We've got two navy mine-clearance teams willing to run trial vehicles next season, so I need you to design us an autonomous underwater vehicle: no tether, its own battery, and a synthetic aperture sonar looking out of each flank. They work from small ships and want to keep divers out of the minefield. Plan on 12 a year. Parts cost without the sonar and the inertial unit should stay under €150,000 each, and we can't sink money into tooling before the first ones swim.

It works down to 300 m and runs 24 hours at 3 knots. It must be able to survey at 4 knots and reach 6 against a tide. Flying 15 m over the bottom, it should see the seabed from 25 m out to 150 m on each side. Keep it quiet, because some of what they look for listens. If the power, the computer or a seal fails, it has to come up on its own and report its position for at least a day.

On deck it must be under 4.2 m long and 450 kg, and pass through a launch frame 0.85 m square. The ship lifts it flooded on two lines with 20 mm shackle pins; allow three times the flooded weight for snatch. It will get bumped against steel hulls, and it sits on deck anywhere from -10 to +50 °C. Crews recharge it and pull the data within 12 hours without opening anything. For air freight the battery has to come out in pieces of 25 kg at most.

# The design

**What 300 m and 24 hours ask for**

At 300 m the sea presses with 3.0 MPa. The instruments and computers draw nearly 300 W, and I estimate a mean of 450 W with propulsion at 3 knots. A day then takes 10.8 kWh. Three lithium-ion modules of 3.7 kWh give 11.1 kWh. Each weighs 18 kg, so one person can carry it; a single block would weigh 54 kg. The modules are 310 mm across, and that starts the hull's diameter.

**Two dry tubes in a flooded hull**

The obvious layout is one dry hull over the full diameter. It floats better, but the arrays, frame and wet sensors would have to hang outside it. It also needs more wall.

I use two aluminium tubes, 350 mm outside, 8 mm thick and 780 mm long. Hoop stress is 3.0 × 175 / 8 = 66 MPa. Buckling comes at 2.42 E (t/D)^2.5 / [0.93 (L/D − 0.45√(t/D))], about 7.4 MPa over the 692 mm between the caps' spigots. By the same formula a 465 mm hull 1.9 m long wants 14 mm of wall, about 102 kg of tube against 36 kg.

Each end cap carries 3.0 × π/4 × 350² = 289 kN and is 28 mm thick in the middle. Two O-rings seal it. The forward tube holds the electronics, the aft one the battery and motor controllers.

Four ring frames, a spine and four stringers join the tubes. Thirty-five blocks of rigid foam supply the missing buoyancy. Sea water fills the rest, so the skins carry no depth pressure.

**The sonar sets the length and the diameter**

For a range of 150 m a ping takes 2 × 150 / 1,500 = 0.2 s. Between pings the vehicle may advance half the receiver's length. Seven receiver staves span 910 mm, which allows 0.455 / 0.2 = 2.3 m/s, or 4.4 knots. With the transmitter the array is 1,110 mm long.

Elements 7 mm high at 300 kHz spread 36 degrees. Wedges tilt them 20 degrees down, so from 15 m up the beam meets the bottom at 15 / tan 38° = 19 m.

The carrier clears the tube at 178 mm from the axis. Two 10 mm plates, a 28 mm pocket and a 6.5 mm window bring the surface to 232.5 mm, hence a hull of 465 mm.

**Getting through the launch frame**

The fins span 960 mm across their tips. Set as an upright cross, they wouldn't pass a 0.85 m frame. Set as an X they take 0.69 m, and 0.74 m hard over. The X also lets all four fins share pitch, yaw and roll.

At 6 knots I take 290 N of lift on a fin, 60 mm ahead of its stock: 17.4 N m. The actuator gives 0.4 N m × 100 × 0.65 = 26 N m through a strain wave reducer. The stock's bearings stand 38 mm apart, and the outer one sees 290 × 215 / 38 = 1.6 kN, against a static rating of 5 kN. Because the lift acts ahead of the stock, an unpowered fin would swing out, so a spring brake holds it. A pin stops it 5 degrees beyond its working range of 25.

**A quiet propeller**

A geared motor would be smaller, but its teeth are heard. A 15 N m torque motor turns the shaft directly. I estimate 12 N m at 620 rpm for 6 knots, or 780 W. A pair of angular contact bearings takes the thrust.

The three blades are aluminium investment castings, so only the shank and the pin hole need machining. The first vehicles' wax patterns must be printed, so that the small die is paid for only after they have swum. The hub is aluminium too, so the sea finds no couple between them.

All five drives sit in one chamber of oil held at sea pressure. Their shaft seals therefore hold back almost nothing. The compensator takes up 0.4 l, while the 2.9 l of oil swell by about 0.12 l in 50 K.

**Skins and frame for twelve a year**

Glass laminate shells would be tougher, but they need lay-up moulds and days of labour. I use 5 mm ABS sheet. Nose and tail are formed over simple tools; the barrel panels are cut flat and bent hot.

ABS grows more than the aluminium frame: 812 mm × 57 × 10⁻⁶ × 30 K = 1.4 mm from the fixed screws to the end screws of the back skin. The slots there allow 2 mm each way.

The frame is laser-cut plate, sawn bar, and milled and turned pieces in 6061, with no casting tools. That and the ABS do most for the cost aim. Of the pieces we make, only those that steel hulls and shackles hit are titanium: a 6 mm band round the nose, and three lugs. The lug holes are 22 and 26 mm, for 20 mm pins. The third lug leaves a point free for a tail line.

**Coming up alone**

A 9.3 kg brass weight hangs under the middle bay; dropping it gives about 8 kg of lift. A safety board watches the main supply, the computer's pulse and four leak probes. If one fails, it cuts the drives and releases the weight. A separate 65 Wh battery feeds that board, the release and the radio. If it fails too, a corroding link or a burst plug lets the weight go. The radio sits in the forward tube and would drown with it, so a satellite beacon with its own cells stands outside, on the spine under the dorsal fairing. A pressure switch keeps the electric release dead on deck, and a safing screw holds the weight.

**What is bought, and how it is wired**

Motors, reducers, bearings, sonar staves, sensors, computers and battery modules are bought. Three kinds of small circuit board are our own.

Wet cables run inside the skins, through bulkhead connectors in the caps. The link cables cross the 269 mm bay between the tubes, and the sonar cables enter the forward tube from there. Two capped sockets in the belly take the charger and Ethernet; a diode keeps battery voltage off their pins.

**Order of building and service**

Each tray is built on its end cap and slides into its tube with its leads in loops. The tubes are closed and joined by rings and spine. Then come foam, arrays, nose frame, tail frame, thruster and actuators, and last the skins, fins and propeller.

Foam over the ring bolts either comes away with its stringer or the spine, or snaps off its strut. To take out the battery, the tail, the last ring and the aft cap come off. That is slow, but it happens for freight, not between dives.

**Check against the brief**

- Length: met, 3.80 m of 4.2 m; 3.95 m with a fourth battery module.
- Mass: met, 370 kg of 450 kg; about 392 kg if my estimate for foam and cables holds. A fourth module and its length of tube make that 414 kg; with the added frame, foam and lift bag it must be weighed again.
- Launch frame: met, 0.74 m of 0.85 m with the fins hard over.
- Depth: met by calculation for the tubes, which buckle at 7.4 MPa against 3.0. The caps' bending round their port holes is still to be worked out, the foam needs a grade rated for 300 m, and every housing still needs a pressure test.
- 24 hours at 3 knots: missed, and the power drawn is to be tested. A fresh pack gives 11.1 / 0.45 = 24.7 h, but the 450 W is my estimate and the margin is only 3%. An aged or cold pack will miss it. Before release the aft tube needs a fourth module: 0.8 × 14.8 / 0.45 = 26 h at 80% capacity, if the 450 W holds. That adds 150 mm, about 22 kg of module and tube, and a stronger charging line, since 25 A would take 11.8 h; the trim must be worked out again. The model still has three modules.
- Survey at 4 knots: met for the ping rate, 4.4 knots allowed at 150 m range. That leaves little overlap between pings for correcting the vehicle's motion, so the images are to be tested. Endurance drops to about 16.5 hours.
- 6 knots: to be tested; the motor has 15 N m for an estimated 12.
- Swath: the near edge is met, 19 m against 25 m. The reach of 150 m is to be tested through the PVC face.
- Quiet: to be tested, against a noise limit still to be asked of the teams.
- Lift: missed at the forward lug. Three times the flooded weight is about 17 kN, and that puts 47 MPa on an aft lug's ring. With half of it on the forward lug, the spine alone would see 8,500 × 150 / 5,520 = 231 MPa at its first ring bolts. The nose bulkhead shares this, but the margin is thin, so each vehicle gets a proof lift. If the spine gives way the vehicle falls among the crew, so before release the forward lug must move aft until its rear bolts reach the first ring: 8,500 × 34 / 5,520 = 52 MPa. At the rearmost lug, 86 mm behind the last ring, the spine sees 132 MPa against a yield of 240. The dorsal fairing and the antenna leads are in the way of the forward lug's new place, and must move too. The model still has the lug over the nose bulkhead.
- Bumps: to be tested. The band guards the nose only; the ABS flanks are softer than laminate. The fins stand 0.11 m outside them, so the blow that a fin and its stock can take must be worked out.
- Deck temperature: to be tested. Slots cover the growth of the long barrel panels and the tail shells; the nose shells have none, and grow 1.1 mm over the 638 mm between their end screws. They must get slots too.
- Recharge: met with three modules at about 0 to 45 °C, 11,100 / (50 × 25) = 8.9 h of 12 h; four need the stronger charging line. Outside that range lithium-ion cells mustn't be charged, so the pack needs a means of warming and cooling on deck, which isn't in the model yet. The time to pull a full day's data is to be tested.
- Battery pieces: met, 18 kg of 25 kg.
- Surfacing: missed if a failed seal floods a tube; the release is to be tested. The lift covers about 11 kg of leaked water, not a flooded tube. The forward one would take in some 50 kg and drown the radio. The beacon outside the tubes can still report, but only from the surface. Before release the vehicle needs a lift bag with its own gas bottle, which the model doesn't have. The bag must lift 50 − 11 = 39 kg at 300 m, and room for it and its bottle is still to be found.
- A day of position reports: to be tested; 65 Wh would allow 2.7 W on average, but held at 3.9 V a cell the battery is about three quarters full and allows 2 W. The beacon is specified with cells for 48 hours. It wakes on deck too and uses them up there, so a way to switch it off between dives is still to be settled.
- Cost: not costed. Sheet skins, cut plate, turned parts and bought drives serve it, but the parts must be priced against the €150,000.
- Tooling: open. The forming tools for nose and tail must be priced and put to the buyer.

One more trade-off: the centre of gravity lies only about 12 mm under that of buoyancy, so at 6 knots the propeller's torque heels the vehicle noticeably until the fins take it out.

design.py (build123d, millimetres) builds the pieces and their assembly, and ends with product, the parts list, where each made piece names the folder of its shop programs. Part 1 of 4:

FILE: design.py
"""Stations (y) run aft from just ahead of the band; bearings round the hull count from the top toward port (+x)."""

import math
from functools import cache
from typing import NamedTuple

from build123d import *


# Hull
length, hull_r, skin = 3800, 232.5, 5
inner_r = hull_r - skin
axis_height = 343.4  # the lower fins' tips touch the floor; ashore it lies in a cradle or hangs from its lugs
play = 0.1  # between the skins and what they lie on, and in bonded seams
seam, level_seam = 0.5, 0.3  # each side of a seam round the hull, and of one at the axis' height
growth = 2  # each end of a long skin slides so far on the frame in 30 K
nose_tip, nose_end, belly_seam, tail_start = 28, 745, 1110, 2630
nose_run = {"side": 480, "top": 540, "bottom": 420}  # lengths over which the nose grows to the full radius
cheek_peak, cheek_end, cheek = 430, 720, {"top": 0.24, "bottom": 0.3}  # the section swells toward a square
upper_seam, upper_gap, lower_seam, lower_gap = 52, 0.4, 128, 2  # degrees
cone_end, cone_end_r, cone_slope, shoulder_r = 3603, 62, 1 / 3, 500
cone_angle = math.degrees(math.atan(cone_slope))
dome_y, dome_z, dome_tilt, dome_radii = 145, 54, 48, (104, 118)  # a ball, drawn out a little along the brow, that stands 27 proud of it
dome_lap, dome_shift, dome_floor, dome_wall = 20, 8, 21, 3  # its flange lies further up the brow, clear of the deck, and is cut level at the floor.
chin_span, chin_z, chin_corner, chin_gap, chin_lap, chin_rim = (185, 560), -100, 40, 0.6, 24, 10
fairing_y, fairing_z, fairing_length, fairing_width, fairing_rise = 1005, 203, 690, 212, 124
flange_y, flange_length, flange_width = 1025, 750, 266
flange_z = 197  # its lowest edges are cut level
hump_y, hump_length, hump_r, hump_sunk, hump_wall = 3340, 396, 40, 5, 3
drain_d, drain_ys, vent_d, hump_vent_ys = 16, (2760, 2860, 2960), 5, (3225, 3490)
tail_vent, tail_vent_x, tail_vent_ys = (50, 16), 109, (2780, 2982)
cone_slot, cone_slot_y, cone_screw_y = (40, 18), 3320, 3410
flood_d, flank_flood, tail_floods = 10, (1130, 100), [(2690, 135), (2790, 135), (2925, 148)]  # flood holes: station, bearing
finger_notch = (2000, 2060, 3.5)  # in each edge of the back skin: from, to, degrees deep
belly_screw_ys, belly_pair_ys, belly_pair_pitch, belly_pair_drop = (870, 1085, 2320, 2530), (1200, 1665, 2130), 32, 4  # the pairs lie so many degrees lower
pad_span, pad_half, chafe_thick, pad_screw_ys = (2865, 3085), 8, 4, (2924, 3067)  # its half width in degrees
strobe_d, strobe_height, lens_height, knob_d, knob_gap = 36, 74, 21, 28, 2
mast_ys = {"WLAN antenna": 880, "Satellite antenna": 990, "Satellite beacon": 1065, "Pinger": 1120, "Strobe beacon": 1260, "Main switch": 1440, "Modem transducer": 2792}

# Band
band_tip, band_thick, band_z, band_flat = 20, 6, 11, 10  # the last is a straight between two bends
band_bends = [(125, 41), (290, 25), (750, 24)]  # inner radius and angle, from the tip aft: it stands 1 to 3 off the skin
band_rows = [(60, 16), (240, 26)]  # station and height: it is narrow ahead of the first, and full behind the second
band_taper_y, band_point, band_scarf = 520, (17, 21), (40, 1)  # its ends narrow to a point between these heights, and thin over a length to an edge
band_bolt_ys = (490, 518, 546)
rail_start, rail_height, rail_width, rail_pad, rail_sunk = 260, 2 * band_z, 32, (440, 480, 575), 2  # the band hides it.
rail_cutter = 32  # the slot's ends are round
rail_bolt_ys = (300, 400, 500)
intake_y, intake_stud, intake_length = 283, 30, 20  # the water probe's intake and outlet lie behind the band, which keeps weed off them.
cleat_ys, cleat_z, cleat_lean, cleat = (345, 545), 37, 8, (20, 25, 40)

# Lugs
eye_ys, eye_base, eye_bolt_pitch = (595, 2596, 2716), (80, 100, 23), (52, 68)
lug_z, lug_r, lug_hole, lug_slope = 263, 24, 26, 34  # the forward lug
lug_crown, lug_lean, lug_spread = 20, 7, 20  # thickness at the top, lean of its cheeks, radius in which they spread into the foot
fork_mouth, fork_r, fork_y = 26, 6.5, -32
ring_z, ring_r, ring_hole, ring_thick, ring_neck = 261, 21, 22, 18, 4.5  # the aft lugs: a ring, stepped back on a pedestal
pedestal_z, pedestal_lengths, pedestal_thick = 252, (eye_base[1], 64), 28

# Fins
fin_y, fin_bearings, fin_range, fin_stop = 3270, (45, 315, 225, 135), 25, 30
fin_tip, fin_trail, fin_tip_chord, fin_sweep, fin_thickness, fin_gap = 480, 104, 134, 28, 0.08, 5  # all four alike
fin_boss = [(14.5, 160), (14.5, 246), (6, 296)]  # radius, at a distance from the hull's axis.
stock_d, taper_start, taper_d, taper, stock_end = 20, 192, 19, 1 / 10, 232  # DIN 254.
fin_seat, sleeve_end, sleeve_seat, draw_gap = 178, 241, 24, 3  # the sleeve that is bonded into the fin.
fin_pin_r, fin_pin, fin_washer, head_room, key_way = 185, (6, 40), (6.4, 11, 1.6), (12, 12), 6
pin_slot, channel_r = (48, 3), 6  # length and corner of the pin's slot in the fin
epoxy = 0.15  # bond line in the fins and round the blades' shanks.
rib_width, rib_span, rib_foot = 22, 35, 32
limiter, limiter_flange = (8, 9), (11, 1)  # a steel sleeve takes the preload of each M6 screw that holds plastic.

# Propeller
propeller_d, propeller_pitch, blade_bearings = 380, 340, (359, 119, 239)
hub_y, hub_length, blade_seat, shank_d, shank_length, blade_collar = 3605, 43, 46, 20, 26, 28
blade_rows = [(58, 26, 0.68), (72, 40, 0.34), (95, 64, 0.17), (120, 84, 0.11), (145, 92, 0.08), (165, 83, 0.075), (178, 64, 0.085), (186, 40, 0.11), (propeller_d / 2, 14, 0.2)]  # radius, chord, thickness ratio

# Pressure housings
tube_d, tube_wall, tube_length = 350, 8, 780
seal_d, seal_length = 339, 46  # 2.5 a side come out of the raw bore, more than its ovality and its wall's scatter together
mouth_d, mouth_length, mouth_edge = 342, 13, 1  # the O-rings, 341 outside, pass the screw holes untouched
cap_flange, cap_pilot, cap_spigot, cap_floor, cap_pocket_r, cap_lead = 10, 4, 44, 14, 140, 2
cap_cord, cap_grooves, cap_groove_width, cap_groove_r = 5.3, (-26, -38), 6.3, 165.25  # for O-rings ISO 3601 325 x 5.3: stretched 1.7 % and squeezed a fifth, they fill 81 % of the groove
connector_stud, connector_length, fin_ports = 32, 45, (2, 5, 4, 3)
port_r, bolt_r, tie_r, cap_screw_z = 85, 150, 120, 8
module_d, module_length, module_count, pad_thick, clamp_thick = 310, 150, 3, 10, 8
pack_drop = 2.9  # the modules lie in the vee of the two lower rails, and the upper two stand 4 clear
tray_thick, tray_bend, tray_tongue, tray_neck, tray_leg, tray_screw = 5, 8, 100, 40, 48, (30, 34)
electronics_tray, power_tray = (320, 690), (270, 225)  # width, length
grommet_d = 28
tray_rail, rail_flare, battery_rail = (18, 15, 4, 680), (3, 20), (20, 9.8, 460)
stay_thick, stay_depth, stay_x, stay_top, stay_reach = 12, 14, 102, 113, 435  # its screws lie so high on the cap, and so far aft of it
stay_shoulder, stay_thread, stay_head = (8, 16), (6, 11), (13, 5.5)  # shoulder screw ISO 7379: diameters and lengths
stay_play, stay_bore = 1, 8.5
tray_spring, spring_room = (7, 2.5, 0.05), 2  # width, free height, thickness
datum_pin, tray_datum_x, hanger_datum = (4, 10), 42, (45, -168)  # pins that keep the inertial unit and the Doppler log in line

# Frame
frame_thick, frame_bore, notch_r = 36, 270, 8.5
window_r, window_width, window_bearings = 191, 34, [(23, 38), (56, 64), (116, 124), (142, 157), (175, 185)]
skin_bearings, skin_row = (33, 66, 114, 160), 12
spine_width, spine_thick, spine_z, spine_span = 80, 25, 183, (540, 2808)
spine_slots = (48, [(1150, 1230), (1290, 1415), (1465, 1545), (1620, 1760), (1850, 2160), (2190, 2500)])
stringer_width, stringer_r, stringer_bearings = 56, 217.5, (47, 133, 227, 313)
strut_d, strut_r, strut_m, strut_stud = 28, 160, 16, 28
nose_bulkhead_y, nose_bulkhead_d, tail_bulkhead_y, bulkhead_thick = 578, 428, 3195, 15
deck_thick, gusset, block_end = 15, (170, 150, 12), 125
bracket_width, bracket_reach, bracket_top, bracket_foot, bracket_axis, bracket_screw = 120, 120, -100, -200, 70, (45, -185)
log_d, log_height, release_height, weight_size = 114, 118, 45, (130, 110)
trim_d, trim_length, station_r, modem_height = 63, 42, 125, 90
keel_rail, keel_r, keel_pitch, keel_weight, keel_settings = (30, 700), 190, 50, (90, 96, 30), ((1, 3, 5, 7), ())  # the aft rail takes them with a heavier nose payload
float_r, float_edge, float_length, float_land, float_groove = 225, 52, 750, 158, (76, 215.5)
strip_float = (2 * (float_edge - play), 45, 600)
slice_thick, bay_float_thick, float_bore_r, side_float_thick, side_float_r = 90, 174, 100, 132, 223
quarter_float_thick, crown_float_thick, tail_float_thick, tail_float_bore = 178, 120, 76, 124
key_room, float_barb = 48, 0.6  # behind the last ring's upper bolts; by which a loose float snaps over its strut
float_slit, side_hinge, quarter_hinge = 21, 10, 15  # a loose float is slit from its bore, and bends at the foam that is left
access_d = 30  # through the nose floats, for a head of 27
gap_float, spine_float = (strip_float[0] - 2, 85, 130), (strip_float[0], 13, 730)
shoulder_float_r, shoulder_float_edge, nose_float_r, nose_float_x, nose_float_z = (85, 207), 3, 202, 180, (52, spine_z - 2)

# Flank arrays
array_y, array_length, array_height, array_land = 1400, 1110, 100, 30
carrier_x, carrier_thick, backing_thick, stave, wedge, pocket_width = 178, 10, 10, (40, 122, 12), (42, 9.5, 494), 52
cant = 20  # a row of elements 7 high spreads 36 degrees at 300 kHz: from 15 m over the bottom, the swath runs from 19 m out to the sonar's reach.
carrier_slots = (70, [(45, 150), (215, 360), (425, 525), (585, 1065)])

# Drives
carrier_d, carrier_bore, carrier_flat, carrier_length, carrier_bolt_r = 250, 176, 100, 120, 107
actuator_d, actuator_seat, actuator_flange_d = 86, 92, 116
actuator_bolt_r, cover_bolt_r, spline_bolt_r, cup_bolt_r, brake_bolt_r, wireway_r = 52, 39, 31, 12.5, 16, 24
thruster_y, thruster_d, stator_d, thruster_bolt_r, retainer_bolt_r, thruster_port_r = 3330, 150, 130, 70, 41, 44
plate_thick, shield_z, shield_thick, shaft_d = 16, 190, 20, 25
plate_flood_r, plate_flood_bearings = 135, (8, 172)
barrel_flange_d, barrel_flange, barrel_bolt_r = 184, 10, 84
stock_bearing, rotor_bearing, shield_bearing, front_bearing, thrust_bearing = (20, 42, 12), (8, 16, 5), (12, 21, 5), (25, 47, 12), (30, 62, 16)  # bore, outside, width
grip, bond = 0.01, 0.03  # a ground k5 seat is so much larger than its bearing; a seat for retaining compound has so much play

# What follows from the sizes above
frame_r = inner_r - play
tube_ys = (nose_end + frame_thick / 2 + cap_flange, tail_start - frame_thick / 2 - cap_flange - tube_length)
frame_ys = [y + way * (cap_flange + frame_thick / 2) for start in tube_ys for y, way in ((start, -1), (start + tube_length, 1))]
frames_span = (frame_ys[0] - frame_thick / 2, frame_ys[-1] + frame_thick / 2)
spine_top = spine_z + spine_thick
log_y, weight_y = frames_span[0] - bracket_axis, frame_ys[1] + frame_thick / 2 + bracket_axis
shoulder_y = cone_end - (hull_r - cone_end_r) / cone_slope - shoulder_r * math.tan(math.radians(cone_angle / 2))
hub_z = hub_y - thruster_y
diagonals, cardinals = (45, 135, 225, 315), (0, 90, 180, 270)

# Metric screws: pitch, clearance hole, socket head's diameter, key
PITCH = {3: 0.5, 4: 0.7, 5: 0.8, 6: 1, 8: 1.25, 10: 1.5, 12: 1.75, 16: 2}
CLEAR = {3: 3.4, 4: 4.5, 5: 5.5, 6: 6.6, 8: 9, 10: 11, 12: 13.5}
HEAD = {3: 5.5, 4: 7, 5: 8.5, 6: 10, 8: 13, 10: 16, 12: 18}
KEY = {3: 2.5, 4: 3, 5: 4, 6: 5, 8: 6, 10: 8, 12: 10}
UP, DOWN = (Align.CENTER, Align.CENTER, Align.MIN), (Align.CENTER, Align.CENTER, Align.MAX)
FLIP = Rot(0, 180, 0)


# ---------------------------------------------------------------- places

def sin(degrees):
    return math.sin(math.radians(degrees))


def cos(degrees):
    return math.cos(math.radians(degrees))


def fore(y, x=0, z=0):
    """Z points forward, Y up."""
    return Pos(x, y, z) * Rot(90, 0, 0)


def aft(y, x=0, z=0):
    """Z points aft, Y up."""
    return fore(y, x, z) * FLIP


def radial(y, bearing, r=hull_r):
    """Z points away from the hull's axis, Y aft."""
    return Rot(0, bearing, 0) * Pos(0, y, r)


def circle(r, bearings, z=0, under=False):
    """Places on a bolt circle about Z, counted from +Y."""
    return [Pos(r * sin(a), r * cos(a), z) * (FLIP if under else Pos()) for a in bearings]


def rim(r, bearings, z, lean=0):
    """Places on a rim about Z, pointing outward."""
    return [Rot(0, 0, -a) * Pos(0, r, z) * Rot(lean - 90, 0, 0) for a in bearings]


def both(bearings):
    return [way * a for a in bearings for way in (1, -1)]


def within(outer, inner):
    return [a * b for a in outer for b in inner]


def lifted(places, height):
    return [place * Pos(0, 0, height) for place in places]


def seen_from(place, places):
    return [place.inverse() * other for other in places]


def way_of(place):
    return Plane(place).z_dir


# ---------------------------------------------------------------- features

class Drilling(NamedTuple):
    """A hole that runs down the Z of its place, and is drawn out along its Y by slot."""
    at: Location
    d: float
    depth: float
    tap: float = 0
    tap_depth: float = 0
    pitch: float = 0
    sink: float = 0
    ream: bool = False
    flat: bool = False
    point: bool = False
    slot: float = 0


def plain(places, d, depth, **more):
    return [Drilling(place, d, depth, **more) for place in places]


def clear(places, m, depth):
    return plain(places, CLEAR[m], depth)


def sunk(places, m, depth, slot=0):
    return plain(places, CLEAR[m], depth, sink=2.24 * m, slot=slot)


def counterbored(places, m, depth, seat):
    return plain(places, HEAD[m] + 2, seat, flat=True) + clear(places, m, depth)


def tapped(places, m, depth, pitch=None):
    pitch = pitch or PITCH[m]
    return plain(places, round(m - pitch + 0.001, 1), depth + 3 * pitch, tap=m, tap_depth=depth, pitch=pitch)


def reamed(places, d, depth):
    return plain(places, d, depth, ream=True)


def datum_holes(places):
    return reamed(places, datum_pin[0], datum_pin[1] / 2 + 1)


def drill(holes, lofted=False):
    """Cuts the holes out of the part that is being built. A lofted shell is cut by spline surfaces, like its own."""
    cutters = []
    for h in holes:
        if h.tap:
            side = [(h.tap / 2, 1), (h.tap / 2, -h.tap_depth), (h.d / 2, -h.tap_depth)]
        elif h.sink:
            side = [(h.sink / 2 + 1, 1), (h.d / 2, (h.d - h.sink) / 2)]
        else:
            side = [(h.d / 2, 1)]
        corners = [(r, 0, z) for r, z in [(0, -h.depth - 0.3 * h.d * h.point), (h.d / 2, -h.depth), *side[::-1], (0, 1)]]
        half = Face(Wire.make_polygon(corners))
        if h.slot:
            end = Pos(0, h.slot / 2) * (Solid.revolve(half, 180, Axis.Z) + Solid.extrude(half, (0, -h.slot, 0)))
        cutters.append(h.at * (end + Rot(0, 0, 180) * end if h.slot else Solid.revolve(half, 360, Axis.Z)))
    add([cutter.transform_geometry(Matrix()) for cutter in cutters] if lofted else cutters, mode=Mode.SUBTRACT)


def outline(points, plane=Plane.XY, corner=0, grow=0):
    if sum(a[0] * b[1] - a[1] * b[0] for a, b in zip(points, [*points[1:], points[0]])) < 0:
        points = points[::-1]
    with BuildSketch(plane) as sketch:
        Polygon(*points, align=None)
        if corner:
            fillet(sketch.vertices(), corner)
        if grow:
            offset(amount=grow)
    return sketch.sketch


def lightening(width, spans):
    """Openings along Y in a bar."""
    with BuildSketch() as sketch:
        for start, end in spans:
            with Locations((0, (start + end) / 2)):
                RectangleRounded(width, end - start, 15)
    return sketch.sketch


def stepped(start, *steps, inside=False, edge=0.5, first=None, last=None):
    """One side of a turned piece as (r, z), from z = start through steps (diameter, to z). Its outside corners are chamfered by edge, the ends by first and last."""
    way, points = -1 if inside else 1, []
    for k, (d, end) in enumerate(steps):
        r = d / 2
        low = (edge if first is None else first) if k == 0 else edge * (way * (d - steps[k - 1][0]) > 2 * edge)
        high = (edge if last is None else last) if k == len(steps) - 1 else edge * (way * (d - steps[k + 1][0]) > 2 * edge)
        points += [(r - way * low, start), (r, start + low)] if low and d else [(r, start)]
        points += [(r, end - high), (r - way * high, end)] if high and d else [(r, end)]
        start = end
    return points


def half_section(outside, inside=None):
    inside = inside or [(0, outside[0][1]), (0, outside[-1][1])]
    return outline(list(dict.fromkeys([*outside, *inside[::-1]])), Plane.XZ)


def groove(r, z, width):
    return outline([(r, z), (r + 10, z), (r + 10, z + width), (r, z + width)], Plane.XZ)


def foil_half(s, chord, ratio):
    """Half the thickness of a symmetric four-digit section, at the share s of its chord."""
    return 5 * ratio * chord * (0.2969 * s ** 0.5 - 0.126 * s - 0.3516 * s ** 2 + 0.2843 * s ** 3 - 0.1036 * s ** 4) + 0.8 * s


def foil(plane, chord, ratio, lead):
    """That section along the plane's X, its nose at x = lead and its tail cut square."""
    half = [(lead + chord * s, foil_half(s, chord, ratio)) for s in (1 - cos(7.5 * k) for k in range(13))]
    back, face = ([plane.from_local_coords((x, way * y)) for x, y in half][::way] for way in (1, -1))
    return Face(Wire([Edge.make_spline(back, parameters=list(range(13))), Edge.make_line(back[-1], face[0]), Edge.make_spline(face, parameters=list(range(13)))]))


# ---------------------------------------------------------------- the hull's lines

def nose_point(y, bearing):
    half = "top" if cos(bearing) >= 0 else "bottom"
    wide, high = (hull_r * math.sqrt(1 - (1 - min((y - nose_tip) / nose_run[k], 1)) ** 2) for k in ("side", half))
    swell = sin(90 * (y - nose_tip) / (cheek_peak - nose_tip)) if y < cheek_peak else cos(90 * min((y - cheek_peak) / (cheek_end - cheek_peak), 1))
    full = 1 + (2 ** (0.5 - 1 / (2 + cheek[half] * swell ** 2)) - 1) * sin(2 * bearing) ** 2
    return Vector(wide * full * sin(bearing), y, high * full * cos(bearing))


def fairing_point(y, bearing):
    size = math.sqrt(1 - (2 * (y - fairing_y) / fairing_length) ** 2)
    return Vector(size * fairing_width / 2 * sin(bearing), y, fairing_z + size * fairing_rise * cos(bearing))


def on_surface(surface, y, bearing, inset=0):
    """The point that lies inset under the surface, and the normal there."""
    along, around = surface(y + 0.01, bearing) - surface(y - 0.01, bearing), surface(y, bearing + 0.01) - surface(y, bearing - 0.01)
    normal = around.normalized().cross(along.normalized()).normalized()
    return surface(y, bearing) - normal * inset, normal


def on_nose(y, bearing):
    point, normal = on_surface(nose_point, y, bearing)
    return Plane(point, z_dir=normal).location


def lofted(surface, stations, inset, seam):
    sections = []
    for y in stations:
        points = [on_surface(surface, y, seam + 7.5 * k, inset)[0] for k in range(48)]
        if y in (stations[0], stations[-1]):
            points = [Vector(p.X, points[0].Y, p.Z) for p in points]
        sections.append(Wire([Edge.make_spline(points, periodic=True, parameters=list(range(49)))]))
    return Solid.make_loft(sections)


@cache
def nose_body(inset, side):
    """The nose, inset under its skin, for pieces of the upper (1) or lower (-1) side."""
    run = nose_end + 35 - nose_tip
    return lofted(nose_point, [nose_tip + run * (1 - cos(1 + 89 * k / 35)) for k in range(36)], inset, 90 + 90 * side)


@cache
def nose_wall(outer, inner, side):
    """What lies between two insets of the nose, above or below the axis."""
    faces = [nose_body(inset, side).faces().sort_by(SortBy.AREA) for inset in (outer, inner)]
    (tip, end, flank), (inner_tip, inner_end, inner_flank) = faces
    wall = Solid(Shell([tip, flank, Face(end.outer_wire(), [inner_end.outer_wire()]), inner_flank, inner_tip]))
    with BuildPart() as half:
        add(wall)
        with Locations((0, 0, side * level_seam)):
            Box(600, 2 * nose_end, 300, align=UP if side > 0 else DOWN, mode=Mode.INTERSECT)
    return half.part


@cache
def fairing_body(inset):
    return lofted(fairing_point, [fairing_y - fairing_length / 2 * cos(2 + 176 * k / 36) for k in range(37)], inset, 180)


def cone_r(y, inset=0):
    return cone_end_r + (cone_end - y) * cone_slope - inset / cos(cone_angle)


def on_cone(y, bearing):
    """On the cone's skin, over the point of its inner face that lies at y."""
    return radial(y, bearing, cone_r(y, skin)) * Rot(-cone_angle, 0, 0) * Pos(0, 0, skin)


def on_shoulder(y):
    """On top of the barrel, or of the shoulder behind it."""
    lean = math.degrees(math.asin(max(y - shoulder_y, 0) / shoulder_r))
    return Pos(0, y, hull_r - shoulder_r * (1 - cos(lean))) * Rot(-lean, 0, 0)


def tail_section(inset, start, end):
    """Half the tail's plan: barrel, shoulder and cone."""
    with BuildSketch() as sketch:
        with BuildLine():
            shoulder = CenterArc((hull_r - shoulder_r, shoulder_y), shoulder_r - inset, 0, cone_angle)
            Polyline(shoulder @ 1, (cone_r(end, inset), end), (0, end), (0, start), (hull_r - inset, start), shoulder @ 0)
        make_face()
    return sketch.sketch


def strake(start, end, first, last, under=0, thick=skin, mode=Mode.ADD):
    """Adds or cuts a part of the barrel, between two stations and two bearings."""
    plane = Plane((0, 0, 0), (sin(first), 0, cos(first)), (-cos(first), 0, sin(first)))
    low = inner_r - under
    revolve(outline([(low, start), (low + thick, start), (low + thick, end), (low, end)], plane), Axis.Y, last - first, mode=mode)


def opening(start, end, middle, half):
    strake(start, end, middle - half, middle + half, 1, skin + 2, Mode.SUBTRACT)


def nose_plan(inset, start, end):
    """The nose's plan at the axis' height, inset, between two stations."""
    with BuildSketch() as sketch:
        with BuildLine():
            port = [on_surface(nose_point, nose_tip + nose_run["side"] * (1 - cos(a)), 90, inset)[0] for a in range(5, 91, 5)]
            bow = Spline(*[(-p.X, p.Y) for p in port[::-1]], (0, nose_tip + inset), *[(p.X, p.Y) for p in port], tangents=[(0, -1), (0, 1)])
            Polyline(bow @ 1, (hull_r - inset, nose_end + 1), (inset - hull_r, nose_end + 1), bow @ 0)
        make_face()
        with Locations((0, (start + end) / 2)):
            Rectangle(3 * hull_r, end - start, mode=Mode.INTERSECT)
    return sketch.sketch


def bearing_at(y, z):
    """The bearing at which the nose's section at y has the height z."""
    low, high = 0, 180
    for _ in range(30):
        middle = (low + high) / 2
        low, high = (middle, high) if nose_point(y, middle).Z > z else (low, middle)
    return low


def nose_screws_at_height(ys, z):
    return [on_nose(y, a) for y in ys for a in both([bearing_at(y, z)])]


def chin_profile(grow):
    """The chin window from the side."""
    return outline([(chin_span[0], chin_z), (chin_span[1], chin_z), (chin_span[1], -2 * hull_r), (chin_span[0], -2 * hull_r)], Plane.YZ, chin_corner, grow)


# ---------------------------------------------------------------- skin, these are ABS sheet

dome_place = Pos(0, dome_y, dome_z) * Rot(dome_tilt, 0, 0)
body_rows = [frame_ys[0] + skin_row, frame_ys[1] - skin_row, frame_ys[2] + skin_row, frame_ys[3] - skin_row]
tail_row, cone_rows = tail_bulkhead_y + 10, (thruster_y + 11, thruster_y + shield_z + 13, cone_screw_y)
tail_bearings, cone_bearings = both((26, 70, 110, 154)), both((26, 154))

deck_screws, block_screws = nose_screws_at_height((120, 215, 345, 450, 545), -9), nose_screws_at_height((95,), 9)
chin_screws = nose_screws_at_height((215, 295, 375, 455, 535), chin_z + 14) + [on_nose(chin_span[0] - 13, a) for a in both((140, 166))] + [on_nose(chin_span[1] + 12, a) for a in both((124, 146, 168))]
cleat_places = [Pos(s.position.X, s.position.Y, rail_height) * Rot(0, 0, math.degrees(math.atan2(way_of(s).Y, way_of(s).X))) * fore(cleat[2] / 2) for s in nose_screws_at_height(cleat_ys, cleat_z)]
cleat_shell_screw = Pos(0, cleat_z - rail_height, cleat[2] / 2) * Rot(0, 0, cleat_lean) * Rot(0, 90, 0)
dome_screws = [on_nose(y, a) for y, bearing in ((198, 13), (133, 48)) for a in both([bearing])]
upper_nose_screws = block_screws + within(cleat_places, [cleat_shell_screw]) + [radial(nose_end - skin_row, a) for a in both(skin_bearings[:2])]
lower_nose_screws = deck_screws + [radial(nose_end - skin_row, a) for a in both(skin_bearings[2:])]
back_screws = [radial(y, a) for y in body_rows for a in both(skin_bearings[:1])]
flank_screws = [radial(y, a) for y in body_rows for a in skin_bearings[1:3]]
belly_pairs = [y + half for y in belly_pair_ys for half in both([belly_pair_pitch / 2])]
belly_screws = [radial(y, a) for ys, bearing in ((belly_screw_ys, stringer_bearings[1]), (belly_pairs, stringer_bearings[1] + belly_pair_drop), (body_rows[::3], skin_bearings[3]))
                for y in ys for a in both([bearing])]
tail_screws = [radial(tail_start + skin_row, a) for a in both(skin_bearings)] + [on_cone(tail_row, a) for a in tail_bearings]
cone_screws = [on_cone(cone_rows[0], a) for a in cone_bearings] + [on_cone(y, a) for y in cone_rows[1:] for a in diagonals]
fairing_screws = [radial(y, a) for y, bearing in ((840, 26), (1040, 29), (1230, 24)) for a in both([bearing])]
hump_screws = [on_cone(y, 0) for y in (tail_row, cone_rows[0])]
drains = plain([radial(y, 180) for y in drain_ys], drain_d, skin + 1) + plain([radial(y, a) for y, bearing in tail_floods for a in both([bearing])], flood_d, skin + 1)
pad_places, pad_screws = [Rot(0, a, 0) for a in fin_bearings[2:]], [on_shoulder(y) for y in pad_screw_ys]

back_edge, flank_edge, belly_edge = upper_seam + lower_gap / 2 - upper_gap, lower_seam - lower_gap / 2 - 90, 180 - lower_seam - lower_gap / 2  # half the angle that each covers
eye_gap = (eye_base[0] + 4, eye_base[1] + 4)
back_openings = [(820, 1285, 0, 11), (eye_ys[1] - eye_gap[1] / 2, tail_start + 1, 0, 10.5), *((*finger_notch[:2], a, finger_notch[2]) for a in both([back_edge]))]  # from, to, bearing, half the angle
flank_openings = [(array_y - growth, array_y + array_length + growth, 90, 13)]
belly_gap = (weight_size[0] / 2 + 3, weight_y - weight_size[1] / 2 - 3, frame_ys[2] - frame_thick / 2)  # for the drop weight and the deck socket: half its width, from, to.


def skin_holes(places, fixed=None):
    """A long skin is fixed near one station, and slides in slots under its other screws."""
    return [hole for place in places for hole in sunk([place], 5, skin + 1, 2 * growth if fixed and abs(place.position.Y - fixed) > 150 else 0)]


def eye_plan(first, last):
    x, y = eye_gap[0] / 2, eye_gap[1] / 2
    return outline([(-x, first - y), (x, first - y), (x, last + y), (-x, last + y)], corner=6)


def forked_foot(grow=0):
    """The forward lug's plan. A tongue of the shell reaches into its fork."""
    front = -eye_base[1] / 2
    with BuildSketch() as sketch:
        Rectangle(*eye_base[:2])
        with BuildLine():
            lean = math.degrees(math.atan2(fork_mouth / 2, fork_y - front) - math.asin(fork_r / math.hypot(fork_mouth / 2, fork_y - front)))
            crotch = CenterArc((0, fork_y), fork_r, lean, 180 - 2 * lean)
            Polyline(crotch @ 1, (-fork_mouth / 2, front), (fork_mouth / 2, front), crotch @ 0)
        make_face(mode=Mode.SUBTRACT)
        fillet([v for v in sketch.vertices() if abs(v.X) > fork_r], 3)
        if grow:
            offset(amount=grow)
    return sketch.sketch


def fork_opening():
    return Pos(0, eye_ys[0]) * forked_foot(1.5)


@cache
def dome_ball(inset):
    """In the dome's own frame: Z is its axis, Y runs up the brow."""
    with BuildPart() as ball:
        with BuildSketch(Plane((0, 0, 0), (0, 0, -1), (1, 0, 0))):
            Ellipse(*[r - inset for r in dome_radii])
            split(bisect_by=Plane.YZ)
        revolve(axis=Axis.Y)
    return ball.part


def brow(inset):
    return dome_place.inverse() * nose_body(inset, 1)


@cache
def dome_plan(grow):
    """The line on which the ball passes the shell's inner face, seen along its axis."""
    edge = (dome_ball(0) - brow(skin)).faces().sort_by(SortBy.AREA)[-1].outer_wire()
    spots = [Vector(p.X, p.Y) for p in (edge @ (k / 24) for k in range(24))]
    with BuildSketch() as sketch:
        with BuildLine():
            Spline(*sorted((p + p.normalized() * grow for p in spots), key=lambda p: math.atan2(p.Y, p.X)), periodic=True)
        make_face()
    return sketch.sketch


def mast_opening(name, d):
    with BuildSketch() as sketch:
        with Locations((0, mast_ys[name])):
            Circle(d / 2 + knob_gap)
    return sketch.sketch


def tail_vents():
    with BuildSketch() as sketch:
        with Locations(*[(x, y) for x in both([tail_vent_x]) for y in tail_vent_ys]):
            SlotOverall(*tail_vent, rotation=90)
    return sketch.sketch


def cone_opening():
    """From the side. The oil plugs are reached through it."""
    with BuildSketch(Plane.YZ) as sketch:
        with Locations((cone_slot_y, 0)):
            SlotOverall(*cone_slot)
    return sketch.sketch


def belly_opening():
    x, start, end = belly_gap
    return outline([(-x, start), (x, start), (x, end), (-x, end)], corner=6)


rail_line = [on_surface(nose_point, y, 90, -skin - 0.5)[0] for y in range(rail_start + 3, rail_pad[2], 10)]


def rail_slot():
    """The plan of the port slot."""
    front, back = ((p.X, p.Y) for p in (rail_line[0], rail_line[-1]))
    with BuildSketch() as sketch:
        with Locations(front, back):
            Circle(rail_cutter / 2)
        Polygon((hull_r - 60, front[1]), (hull_r + 20, front[1]), (hull_r + 20, back[1]), (hull_r - 60, back[1]), align=None)
    return sketch.sketch


@cache
def make_upper_nose_shell():
    with BuildPart() as shell:
        add(nose_wall(0, skin, 1))
        extrude(dome_place * dome_plan(seam), 160, dir=way_of(dome_place), mode=Mode.SUBTRACT)
        extrude(fork_opening(), 300, dir=(0, 0, 1), mode=Mode.SUBTRACT)
        for slot in (rail_slot(), FLIP * rail_slot()):
            extrude(slot, rail_height + 1, both=True, mode=Mode.SUBTRACT)
        drill(skin_holes(upper_nose_screws + dome_screws), lofted=True)
    return shell.part


@cache
def make_lower_nose_shell():
    with BuildPart() as shell:
        add(nose_wall(0, skin, -1))
        extrude(chin_profile(chin_gap), 300, both=True, mode=Mode.SUBTRACT)
        with Locations((0, log_y)):
            Cylinder(log_d / 2 + 3, 300, align=DOWN, mode=Mode.SUBTRACT)
        drill(skin_holes(lower_nose_screws + chin_screws), lofted=True)
    return shell.part


dome_inset = skin + 2 * play
dome_holes = clear(seen_from(dome_place, lifted(dome_screws, -dome_inset)), 5, dome_wall + 1)


def dome_flange():
    return Pos(0, dome_shift, dome_floor) * dome_plan(dome_lap)


@cache
def make_dome():
    """Acoustic window of the avoidance sonar: a ball that bulges through the brow, on a flange that is bonded and screwed under the shell."""
    with BuildPart() as dome:
        extrude(dome_flange(), 160, dir=(0, 0, 1))
        add(brow(dome_inset) + dome_ball(0), mode=Mode.INTERSECT)
        add(brow(dome_inset + dome_wall) + dome_ball(dome_wall), mode=Mode.SUBTRACT)
        drill(dome_holes, lofted=True)
    return dome.part


@cache
def make_chin_window():
    with BuildPart() as window:
        add(nose_wall(0, skin, -1))
        extrude(chin_profile(0), 300, both=True, mode=Mode.INTERSECT)
    return window.part


chin_rim_inset = skin + 2 * play
chin_rim_holes = tapped(lifted(chin_screws, -chin_rim_inset), 5, chin_rim + 2)


@cache
def make_window_rim():
    """Bonded behind the chin window, and screwed to the shell."""
    with BuildPart() as frame:
        add(nose_wall(chin_rim_inset, chin_rim_inset + chin_rim, -1))
        with Locations((0, sum(chin_span) / 2, chin_z + chin_lap + chin_rim)):
            Box(600, chin_span[1] - chin_span[0] + 2 * chin_lap, 300, align=DOWN, mode=Mode.INTERSECT)
        extrude(chin_profile(-chin_lap), 300, both=True, mode=Mode.SUBTRACT)
        drill(chin_rim_holes)
    return frame.part


def flange_plan():
    with BuildSketch() as sketch:
        with Locations((0, flange_y)):
            Ellipse(flange_width / 2, flange_length / 2)
    return sketch.sketch


fairing_holes = skin_holes(lifted(fairing_screws, skin + play)) + plain([Pos(0, fairing_y, fairing_z + fairing_rise)], vent_d, skin + 1)


@cache
def make_dorsal_fairing():
    with BuildPart() as fairing:
        strake(flange_y - flange_length, flange_y + flange_length, -45, 45, 20, 20 + 2 * skin + play)
        extrude(Pos(0, 0, flange_z) * flange_plan(), 400, mode=Mode.INTERSECT)
        add(fairing_body(0))
        add(fairing_body(skin), mode=Mode.SUBTRACT)
        with Locations(fore(flange_y)):
            Cylinder(hull_r + play, 2 * flange_length, mode=Mode.SUBTRACT)
        extrude(mast_opening("Strobe beacon", strobe_d), 400, mode=Mode.SUBTRACT)
        drill(fairing_holes)
    return fairing.part


mid_bay = sum(frame_ys[1:3]) / 2
back_holes = skin_holes(back_screws, mid_bay) + clear(fairing_screws, 5, skin + 1)
flank_holes = skin_holes(flank_screws, mid_bay) + plain([radial(*flank_flood)], drain_d, skin + 1)
fore_belly_holes = skin_holes([s for s in belly_screws if s.position.Y < belly_seam])
aft_belly_holes = skin_holes([s for s in belly_screws if s.position.Y > belly_seam], belly_pair_ys[1])
barrel = (nose_end + growth, tail_start - growth)
fore_belly, aft_belly = (barrel[0], belly_seam), (belly_seam + growth, barrel[1])


@cache
def make_back_skin():
    with BuildPart() as panel:
        strake(*barrel, -back_edge, back_edge)
        for size in back_openings:
            opening(*size)
        extrude(mast_opening("Main switch", knob_d), 300, mode=Mode.SUBTRACT)
        drill(back_holes)
    return panel.part


@cache
def make_flank_skin():
    with BuildPart() as panel:
        strake(*barrel, 90 - flank_edge, 90 + flank_edge)
        for size in flank_openings:
            opening(*size)
        drill(flank_holes)
    return panel.part


@cache
def make_fore_belly_skin():
    with BuildPart() as panel:
        strake(*fore_belly, 180 - belly_edge, 180 + belly_edge)
        drill(fore_belly_holes)
    return panel.part


@cache
def make_aft_belly_skin():
    with BuildPart() as panel:
        strake(*aft_belly, 180 - belly_edge, 180 + belly_edge)
        extrude(belly_opening(), 300, dir=(0, 0, -1), mode=Mode.SUBTRACT)
        drill(aft_belly_holes)
    return panel.part


tail_span, cone_span = (tail_start, fin_y - rib_width / 2 - seam), (fin_y + rib_width / 2 + seam, cone_end)
upper_tail_holes = skin_holes([s for s in tail_screws if s.position.Z > 0], tail_row) + clear(hump_screws[:1], 5, skin + 1)
lower_tail_holes = skin_holes([s for s in tail_screws if s.position.Z < 0], tail_row) + drains + clear(within(pad_places, pad_screws), 5, skin + 1)
cone_holes = skin_holes(cone_screws) + clear(hump_screws[1:], 5, skin + 1)


def tail_layer(side):
    revolve(tail_section(0, *tail_span), Axis.Y)
    revolve(tail_section(skin, *tail_span), Axis.Y, mode=Mode.SUBTRACT)
    split(bisect_by=Plane.XY.offset(side * level_seam), keep=Keep.TOP if side > 0 else Keep.BOTTOM)


@cache
def make_upper_tail_shell():
    with BuildPart() as shell:
        tail_layer(1)
        extrude(eye_plan(*eye_ys[1:]), 300, mode=Mode.SUBTRACT)
        extrude(mast_opening("Modem transducer", knob_d), 300, mode=Mode.SUBTRACT)
        extrude(tail_vents(), 300, mode=Mode.SUBTRACT)
        drill(upper_tail_holes)
    return shell.part


@cache
def make_lower_tail_shell():
    with BuildPart() as shell:
        tail_layer(-1)
        drill(lower_tail_holes)
    return shell.part


@cache
def make_tail_cone():
    (start, end), keel_plane = cone_span, Plane((0, 0, 0), (0, 0, -1), (1, 0, 0))
    with BuildPart() as cone:
        revolve(outline([(cone_r(start), start), (cone_r(end), end), (cone_r(end, skin), end), (cone_r(start, skin), start)], keel_plane), Axis.Y)
        extrude(cone_opening(), hull_r, both=True, mode=Mode.SUBTRACT)
        drill(cone_holes)
    return cone.part


@cache
def make_chafe_pad():
    """Ahead of each lower fin, where the tail slides on its cradle."""
    with BuildPart() as pad:
        with BuildSketch(Plane((0, 0, 0), (-sin(pad_half), 0, cos(pad_half)), (-cos(pad_half), 0, -sin(pad_half)))):
            add(tail_section(-chafe_thick, pad_span[0], cone_end))
            add(tail_section(-play, pad_span[0], cone_end), mode=Mode.SUBTRACT)
            Rectangle(3 * hull_r, 2 * pad_span[1], mode=Mode.INTERSECT)
        revolve(axis=Axis.Y, revolution_arc=2 * pad_half)
        drill(sunk(lifted(pad_screws, chafe_thick), 5, chafe_thick + 1))
    return pad.part


hump_seat = 4  # of its screws, over the skin


@cache
def make_tail_fairing():
    place = radial(hump_y, 0, cone_r(hump_y)) * Rot(-cone_angle, 0, 0) * Pos(0, 0, -hump_sunk)
    with BuildPart() as room:
        with BuildSketch(Plane(place)):
            Ellipse(hump_r - hump_wall, hump_length / 2 - 4 * hump_wall)
            split(bisect_by=Plane.YZ)
        revolve(axis=Axis.Y.located(place))
        with Locations(*hump_screws):
            Cylinder(8, 4 * hump_r, mode=Mode.SUBTRACT)
    with BuildPart() as hump:
        with BuildSketch(Plane(place)):
            Ellipse(hump_r, hump_length / 2)
            split(bisect_by=Plane.YZ)
        revolve(axis=Axis.Y.located(place))
        add(room.part, mode=Mode.SUBTRACT)
        revolve(tail_section(-play, tail_start, cone_end), Axis.Y, mode=Mode.SUBTRACT)
        drill(counterbored(lifted(hump_screws, hump_r), 5, hump_r + 2, hump_r - hump_seat) + plain(lifted([on_cone(y, 0) for y in hump_vent_ys], hump_r), vent_d, hump_r))
    return hump.part


def band_arcs(out):
    """The port half's bends, so far outside the band's inner face, from the tip aft."""
    arcs, point, heading = [], Vector(0, band_tip + band_thick - out), Vector(1, 0)
    for radius, angle in band_bends:
        centre = point + Vector(-heading.Y, heading.X) * (radius + out)
        arcs.append(Edge.make_three_point_arc(*[centre + (point - centre).rotate(Axis.Z, a) for a in (0, angle / 2, angle)]))
        heading = heading.rotate(Axis.Z, angle)
        point = arcs[-1] @ 1 + heading * band_flat
    return arcs


def band_plan(out):
    """All that the port half goes round."""
    arcs = band_arcs(out)
    with BuildSketch() as sketch:
        with BuildLine():
            add(arcs)
            for before, after in zip(arcs, arcs[1:]):
                Line(before @ 1, after @ 0)
            Polyline(arcs[-1] @ 1, ((arcs[-1] @ 1).X, nose_end), (0, nose_end), arcs[0] @ 0)
        make_face()
    return sketch.sketch


def band_profile():
    """From the side."""
    rows = [(0, band_rows[0][1]), *band_rows, (band_taper_y, band_rows[-1][1])]
    low, high = ([(y, band_z + way * height / 2) for y, height in rows] for way in (-1, 1))
    with BuildSketch(Plane.YZ) as sketch:
        with BuildLine():
            Polyline(*high[::-1], *low)
            for edge, z in zip((low, high), band_point):
                TangentArc(edge[-1], (nose_end, z), tangent=(1, 0))
            Line(*[(nose_end, z) for z in band_point])
        make_face()
    return sketch.sketch


band_x, band_straight, _ = band_arcs(0)[-1] @ 1
band_bolts = [Pos(way * (band_x + band_thick), y, band_z) * Rot(0, 90 * way, 0) for way in (1, -1) for y in band_bolt_ys]
band_holes = sunk(band_bolts, 6, band_thick + 1)
scarf_angle = math.degrees(math.atan2(band_thick - band_scarf[1], band_scarf[0]))


@cache
def make_band():
    """The nose's fender: a strip, rolled close round it, whose ends taper away into the hull. The vehicle is lifted and towed by its lugs alone."""
    with BuildPart() as band:
        extrude(band_plan(band_thick) - band_plan(0), hull_r, both=True)
        with Locations(Pos(band_x + band_scarf[1], nose_end) * Rot(0, 0, scarf_angle)):
            Box(2 * band_thick, 3 * band_scarf[0], 2 * hull_r, align=(Align.MIN, Align.CENTER, Align.CENTER), mode=Mode.SUBTRACT)
        mirror(about=Plane.YZ)
        extrude(band_profile(), 2 * hull_r, both=True, mode=Mode.INTERSECT)
        drill(band_holes)
    return band.part


eye_bolts = [Pos(p.position.X, p.position.Y, eye_base[2]) for p in GridLocations(*eye_bolt_pitch, 2, 2)]
eye_holes = counterbored(eye_bolts, 12, eye_base[2], 12)
lug_height, ring_height, pedestal_height = lug_z - spine_top, ring_z - spine_top, pedestal_z - spine_top


def lug_side():
    with BuildSketch(Plane.YZ) as sketch:
        with BuildLine():
            crown = CenterArc((0, lug_height), lug_r, lug_slope, 180 - 2 * lug_slope)
            foot = (crown @ 0).X + (crown @ 0).Y * sin(lug_slope) / cos(lug_slope)
            Polyline(crown @ 1, (-foot, 0), (foot, 0), crown @ 0)
        make_face()
    return sketch.sketch


def lug_front():
    top, base = lug_height + lug_r, eye_base[2]
    side = [(eye_base[0], 0), (eye_base[0], base), (lug_crown / 2 + (top - base) * sin(lug_lean) / cos(lug_lean), base), (lug_crown / 2, top + 1)]
    with BuildSketch(Plane.XZ) as sketch:
        Polygon(*side, *[(-x, z) for x, z in side[::-1]], align=None)
        fillet(sketch.vertices().group_by(Axis.Y)[1].sort_by(Axis.X)[1:3], lug_spread)
    return sketch.sketch


@cache
def make_forward_lug():
    """Squat, with cheeks that spread into a forked foot. Three times the flooded weight, 17 kN, puts 35 MPa on the ring."""
    with BuildPart() as lug:
        extrude(forked_foot(), 2 * lug_height, dir=(0, 0, 1))
        for view in (lug_side(), lug_front()):
            extrude(view, eye_base[1], both=True, mode=Mode.INTERSECT)
        with Locations(Pos(0, 0, lug_height) * Rot(0, 90, 0)):
            Cylinder(lug_hole / 2, eye_base[0], mode=Mode.SUBTRACT)
        drill(counterbored(lifted(eye_bolts, lug_spread), 12, eye_base[2] + lug_spread, 12 + lug_spread))
    return lug.part


def aft_lug_side():
    foot, ledge = (span / 2 for span in pedestal_lengths)
    with BuildSketch(Plane.YZ) as sketch:
        Polygon((-foot, eye_base[2]), (foot, eye_base[2]), (ledge, pedestal_height), (-ledge, pedestal_height), align=None)
        with Locations((0, ring_height)):
            Circle(ring_r)
        fillet([v for v in sketch.vertices() if abs(v.Y - pedestal_height) < 0.01 and abs(v.X) < ring_r], ring_neck)
    return sketch.sketch


@cache
def make_aft_lug():
    """17 kN put 47 MPa on the ring."""
    with BuildPart() as lug:
        with BuildSketch():
            RectangleRounded(*eye_base[:2], 5)
        extrude(amount=eye_base[2])
        extrude(aft_lug_side(), pedestal_thick / 2, both=True)
        with Locations(*[(x, 0, pedestal_height) for x in both([(ring_thick + pedestal_thick) / 2])]):
            Box(pedestal_thick, eye_base[1], 2 * ring_r, align=UP, mode=Mode.SUBTRACT)
        with Locations(Pos(0, 0, ring_height) * Rot(0, 90, 0)):
            Cylinder(ring_hole / 2, eye_base[0], mode=Mode.SUBTRACT)
        drill(eye_holes)
    return lug.part


def taper_r(z):
    return (taper_d - taper * (z - taper_start)) / 2


socket_floor = stock_end + draw_gap
sleeve_d = sleeve_seat - 2 * epoxy
sleeve_outside = stepped(fin_seat, (sleeve_d, sleeve_end), first=0.3, last=0)
sleeve_inside = [*stepped(fin_seat, (stock_d + 0.4, taper_start + 1), inside=True, last=0), *((taper_r(z), z) for z in (taper_start + 2, socket_floor))]
sleeve_slot = (fin_pin[0] + 0.05, fin_pin_r + fin_pin[0] / 2 + 2)  # width, to
sleeve_hole = clear([Pos(0, 0, sleeve_end)], 6, sleeve_end - stock_end)


@cache
def make_fin_sleeve():
    """The fin's screw draws it on the stock's taper with 6 kN, which holds 38 N m without play. The pin in its slot sets the fin's zero."""
    with BuildPart() as insert:
        revolve(half_section(sleeve_outside), Axis.Z)
        revolve(half_section(sleeve_inside), Axis.Z, mode=Mode.SUBTRACT)
        Box(sleeve_slot[0], 2 * sleeve_d, sleeve_slot[1], align=UP, mode=Mode.SUBTRACT)
        drill(sleeve_hole)
    return insert.part


def fin_chord(r):
    return fin_tip_chord + (fin_tip - r) * sin(fin_sweep) / cos(fin_sweep)


def fin_root(y):
    return cone_r(fin_y + y, -fin_gap)


fin_channels = [(sleeve_seat / 2, sleeve_end + epoxy + channel_r), (head_room[0] / 2, sleeve_end + head_room[1])]  # radius, to


@cache
def fin_blank():
    with BuildPart() as blank:
        loft([foil(Plane((0, 0, r), (0, 1, 0), (0, 0, 1)), fin_chord(r), fin_thickness, fin_trail - fin_chord(r)) for r in (140, fin_tip)])
        revolve(half_section(fin_boss), Axis.Z)
        extrude(outline([(-250, 0), (250, 0), *[(y, fin_root(y)) for y in (250, -250)]], Plane.YZ), sleeve_seat, both=True, mode=Mode.SUBTRACT)
    return blank.part


@cache
def whole_fin():
    """Z is the stock, from the hull's axis; Y runs aft. Two halves are bonded round the sleeve, and the stock's cross pin lies in the root's slot, so the bond alone never carries the helm.
    The screw is captive over the sleeve: a long key turns it from the tip, and backed out it jacks the fin off the taper."""
    with BuildPart() as fin:
        add(fin_blank())
        for r, end in fin_channels:
            with BuildSketch(Plane.XZ) as channel:
                Polygon((-r, 0), (r, 0), (r, end), (-r, end), align=None)
                fillet(channel.vertices().group_by(Axis.Y)[-1].sort_by(Axis.X)[-1], channel_r)
                split(bisect_by=Plane.YZ)
            revolve(axis=Axis.Z, mode=Mode.SUBTRACT)
        Cylinder(key_way / 2, fin_tip + 1, align=UP, mode=Mode.SUBTRACT)
        with BuildSketch(Plane.YZ):
            RectangleRounded(pin_slot[0], 2 * sleeve_slot[1], pin_slot[1])
        extrude(amount=sleeve_slot[0] / 2, both=True, mode=Mode.SUBTRACT)
    return fin.part


@cache
def make_right_fin_half():
    with BuildPart() as half:
        add(whole_fin())
        split(bisect_by=Plane.YZ, keep=Keep.TOP)
    return half.part


@cache
def make_left_fin_half():
    with BuildPart() as half:
        add(whole_fin())
        split(bisect_by=Plane.YZ, keep=Keep.BOTTOM)
    return half.part


blade_pin_r, blade_pin = 33, (5, 40)
blade_shank = stepped(blade_seat - shank_length + 2, (shank_d - 2 * epoxy, blade_seat), (blade_collar - 2 * epoxy, blade_rows[0][0] + 0.5), last=0)
blade_hole = reamed(rim(shank_d / 2, [0], blade_pin_r), blade_pin[0], shank_d + 1)


def pitch_plane(r):
    """X lies along the chord at that radius."""
    return Plane((0, 0, r), (2 * math.pi * r, propeller_pitch, 0), (0, 0, 1))


@cache
def paddle():
    with BuildPart() as body:
        loft([foil(pitch_plane(r), chord, ratio, -chord / 2) for r, chord, ratio in blade_rows])
    return body.part


@cache
def make_blade():
    """Z runs out along the blade from the shaft's axis, Y aft. Its hole is reamed in a jig that holds the blade at its pitch; the shank is bonded into the hub,
    and the pin is driven tight through both. It is aluminium, like the hub, so that the sea finds no couple between them."""
    with BuildPart() as blade:
        add(paddle())
        revolve(half_section(blade_shank), Axis.Z)
        drill(blade_hole)
    return blade.part


blade_places = rim(0, (0, 120, 240), hub_length / 2)
blade_pins = circle(blade_pin_r, (0, 120, 240), hub_length)

hub_outside, hub_inside = [(cone_r(hub_y), 0), (cone_r(hub_y + hub_length), hub_length)], stepped(0, (20, hub_length), inside=True)
hub_keyway = (6, 12.8)  # DIN 6885 for a shaft of 20: width, and depth from the axis
hub_holes = reamed(blade_pins, blade_pin[0], hub_length)


@cache
def make_propeller_hub():
    with BuildPart() as hub:
        revolve(half_section(hub_outside, hub_inside), Axis.Z)
        with Locations(*lifted(blade_places, blade_seat)):
            Cylinder(blade_collar / 2, 20, align=UP, mode=Mode.SUBTRACT)
            Cylinder(shank_d / 2, shank_length, align=DOWN, mode=Mode.SUBTRACT)
        Box(hub_keyway[1], hub_keyway[0], hub_length, align=(Align.MIN, Align.CENTER, Align.MIN), mode=Mode.SUBTRACT)
        drill(hub_holes)
    return hub.part


spinner_length, spinner_tip = band_tip + length - hub_y - hub_length, 6
spinner_outside = [(cone_r(hub_y + hub_length), 0), (spinner_tip, spinner_length - 3), (spinner_tip - 3, spinner_length)]
spinner_inside = stepped(0, (34, 26), (0, spinner_length), inside=True, edge=0)
spinner_lock = rim(42, [0], 10)  # a set screw, on a flat of the propeller nut
spinner_holes = tapped([Pos(0, 0, 26) * FLIP], 16, 36) + tapped(lifted(spinner_lock, 3), 6, 31)


@cache
def make_spinner():
    with BuildPart() as spinner:
        revolve(half_section(spinner_outside, spinner_inside), Axis.Z)
        drill(spinner_holes)
    return spinner.part


# ---------------------------------------------------------------- pressure housings

cap_places = [turn(y) for start in tube_ys for turn, y in ((fore, start), (aft, start + tube_length))]
cap_bolt_bearings, dowel_bearing, port_bearings = range(0, 360, 30), 15, [22.5 + 45 * k for k in range(8)]
cap_top, spigot_d, pilot_d = cap_flange + cap_pilot, seal_d - 0.2, frame_bore - 0.1
probe_size, probe_z, probe_screw_x = (50, 24), -152, 20
step_d, step_length = mouth_d - 0.4, mouth_length - 0.5
cap_screw_bearings = both((22, 68, 112, 158))  # a key reaches them between spine, stringers and arrays
cap_screws = rim(tube_d / 2, cap_screw_bearings, -cap_screw_z)
tie_spots = within([Pos(0, -pack_drop)], circle(tie_r, (0, 120, 240), -cap_floor, under=True))
floor_screws, floor_datums = ([Pos(x, -tray_screw[1], -cap_floor) * FLIP for x in both([half])] for half in (tray_screw[0], tray_datum_x))
probe_spot, *stay_spots = (Pos(x, y, -cap_spigot) * FLIP for x, y in ((0, probe_z), (stay_x, stay_top), (-stay_x, stay_top)))
cap_outer_holes = tapped(circle(bolt_r, cap_bolt_bearings, cap_flange), 8, 15) + reamed(circle(bolt_r, [dowel_bearing], cap_flange), 6, 10)
cap_ports = tapped(circle(port_r, port_bearings, cap_top), 16, cap_top + cap_floor + 3, 1.5)
cap_inner_holes = (tapped(tie_spots, 8, 14) + tapped(floor_screws + stay_spots, 6, 13)
                   + tapped([probe_spot * Pos(x, 0) for x in both([probe_screw_x])], 3, 8))
cap_rim_holes = tapped(rim(step_d / 2, cap_screw_bearings, -cap_screw_z), 6, 14)
cap_outside = stepped(-cap_spigot, (spigot_d, -step_length), (step_d, 0), (tube_d, cap_flange), (pilot_d, cap_top), edge=0, first=cap_lead, last=1)


@cache
def make_end_cap():
    """With its ring unbolted and its screws out, air let in at the vent plug pushes it squarely out of the tube."""
    with BuildPart() as cap:
        revolve(half_section(cap_outside), Axis.Z)
        with Locations((0, 0, -cap_floor)):
            Cylinder(cap_pocket_r, cap_spigot, align=DOWN, mode=Mode.SUBTRACT)
        for z in cap_grooves:
            revolve(groove(cap_groove_r, z, cap_groove_width), Axis.Z, mode=Mode.SUBTRACT)
        drill(cap_outer_holes + cap_ports + cap_inner_holes + cap_rim_holes + datum_holes(floor_datums))
    return cap.part


tube_lead = (mouth_d - seal_d) / 2  # 30 degree lead-in for the O-rings
seal_start = mouth_length + tube_lead * cos(30) / sin(30)
tube_end = [(mouth_d / 2 + mouth_edge, 0), (mouth_d / 2, mouth_edge), (mouth_d / 2, mouth_length), (seal_d / 2, seal_start), (seal_d / 2, seal_length), (tube_d / 2 - tube_wall, seal_length)]
tube_inside = tube_end + [(r, tube_length - z) for r, z in tube_end[::-1]]
tube_holes = clear([p for z in (cap_screw_z, tube_length - cap_screw_z) for p in rim(tube_d / 2, cap_screw_bearings, z)], 6, tube_wall + 1)


@cache
def make_pressure_tube():
    with BuildPart() as tube:
        revolve(half_section([(tube_d / 2, 0), (tube_d / 2, tube_length)], tube_inside), Axis.Z)
        drill(tube_holes)
    return tube.part


def crowned(width, base, r):
    """A bar's section: flat at y = base, and curved outside to the radius r."""
    with BuildSketch() as sketch:
        Circle(r)
        with Locations((0, base)):
            Rectangle(width, r, align=(Align.CENTER, Align.MIN), mode=Mode.INTERSECT)
    return sketch.sketch


rail_r = tube_d / 2 - tube_wall - play
slot_mouth, slot_top = rail_r - tray_rail[1], tray_thick / 2 + spring_room
battery_rail_section = crowned(battery_rail[0], rail_r - battery_rail[1], rail_r)


def tray_rail_section():
    """X is up."""
    with BuildSketch() as sketch:
        add(crowned(tray_rail[0], slot_mouth, rail_r))
        with Locations((slot_top, slot_mouth)):
            Rectangle(tray_thick + spring_room, 2 * (tray_rail[1] - tray_rail[2]), align=(Align.MAX, Align.CENTER), mode=Mode.SUBTRACT)
    return sketch.sketch


def rail_lead_ins():
    """The slot's flared ends, seen from its mouth."""
    low, (wider, run) = -tray_thick / 2, rail_flare
    return [outline([(low - wider, end), (slot_top + wider, end), (slot_top, end + way * run), (low, end + way * run)], Plane.XZ) for end, way in ((0, 1), (tray_rail[3], -1))]


@cache
def make_tray_rail():
    """Bonded to the wall with a heat-conducting epoxy. A spring strip presses the tray on its lower lip, which takes the tray's heat."""
    with BuildPart() as rail:
        extrude(tray_rail_section(), tray_rail[3])
        for lead_in in rail_lead_ins():
            extrude(lead_in, rail_r - tray_rail[2], dir=(0, 1, 0), mode=Mode.SUBTRACT)
    return rail.part


@cache
def make_battery_rail():
    with BuildPart() as rail:
        extrude(battery_rail_section, battery_rail[2])
    return rail.part


pad_r = (cap_pocket_r + 1, module_d / 2)
module_y = tube_ys[1] + cap_spigot + pad_thick - 1.5  # the pad is squeezed
clamp_y, clamp_r = module_y + module_count * module_length, (100, 150)
clamp_holes = clear(circle(tie_r, (0, 120, 240), clamp_thick), 8, clamp_thick + 1)


def battery_pad_plan():
    """A ring, open at the bottom for the leak probe."""
    with BuildSketch() as sketch:
        Circle(pad_r[1])
        Circle(pad_r[0], mode=Mode.SUBTRACT)
        Rectangle(probe_size[0] + 10, module_d, align=(Align.CENTER, Align.MAX), mode=Mode.SUBTRACT)
    return sketch.sketch


@cache
def make_battery_pad():
    with BuildPart() as pad:
        extrude(battery_pad_plan(), pad_thick)
    return pad.part


@cache
def make_battery_clamp():
    with BuildPart() as clamp:
        Cylinder(clamp_r[1], clamp_thick, align=UP)
        Hole(clamp_r[0])
        drill(clamp_holes)
    return clamp.part
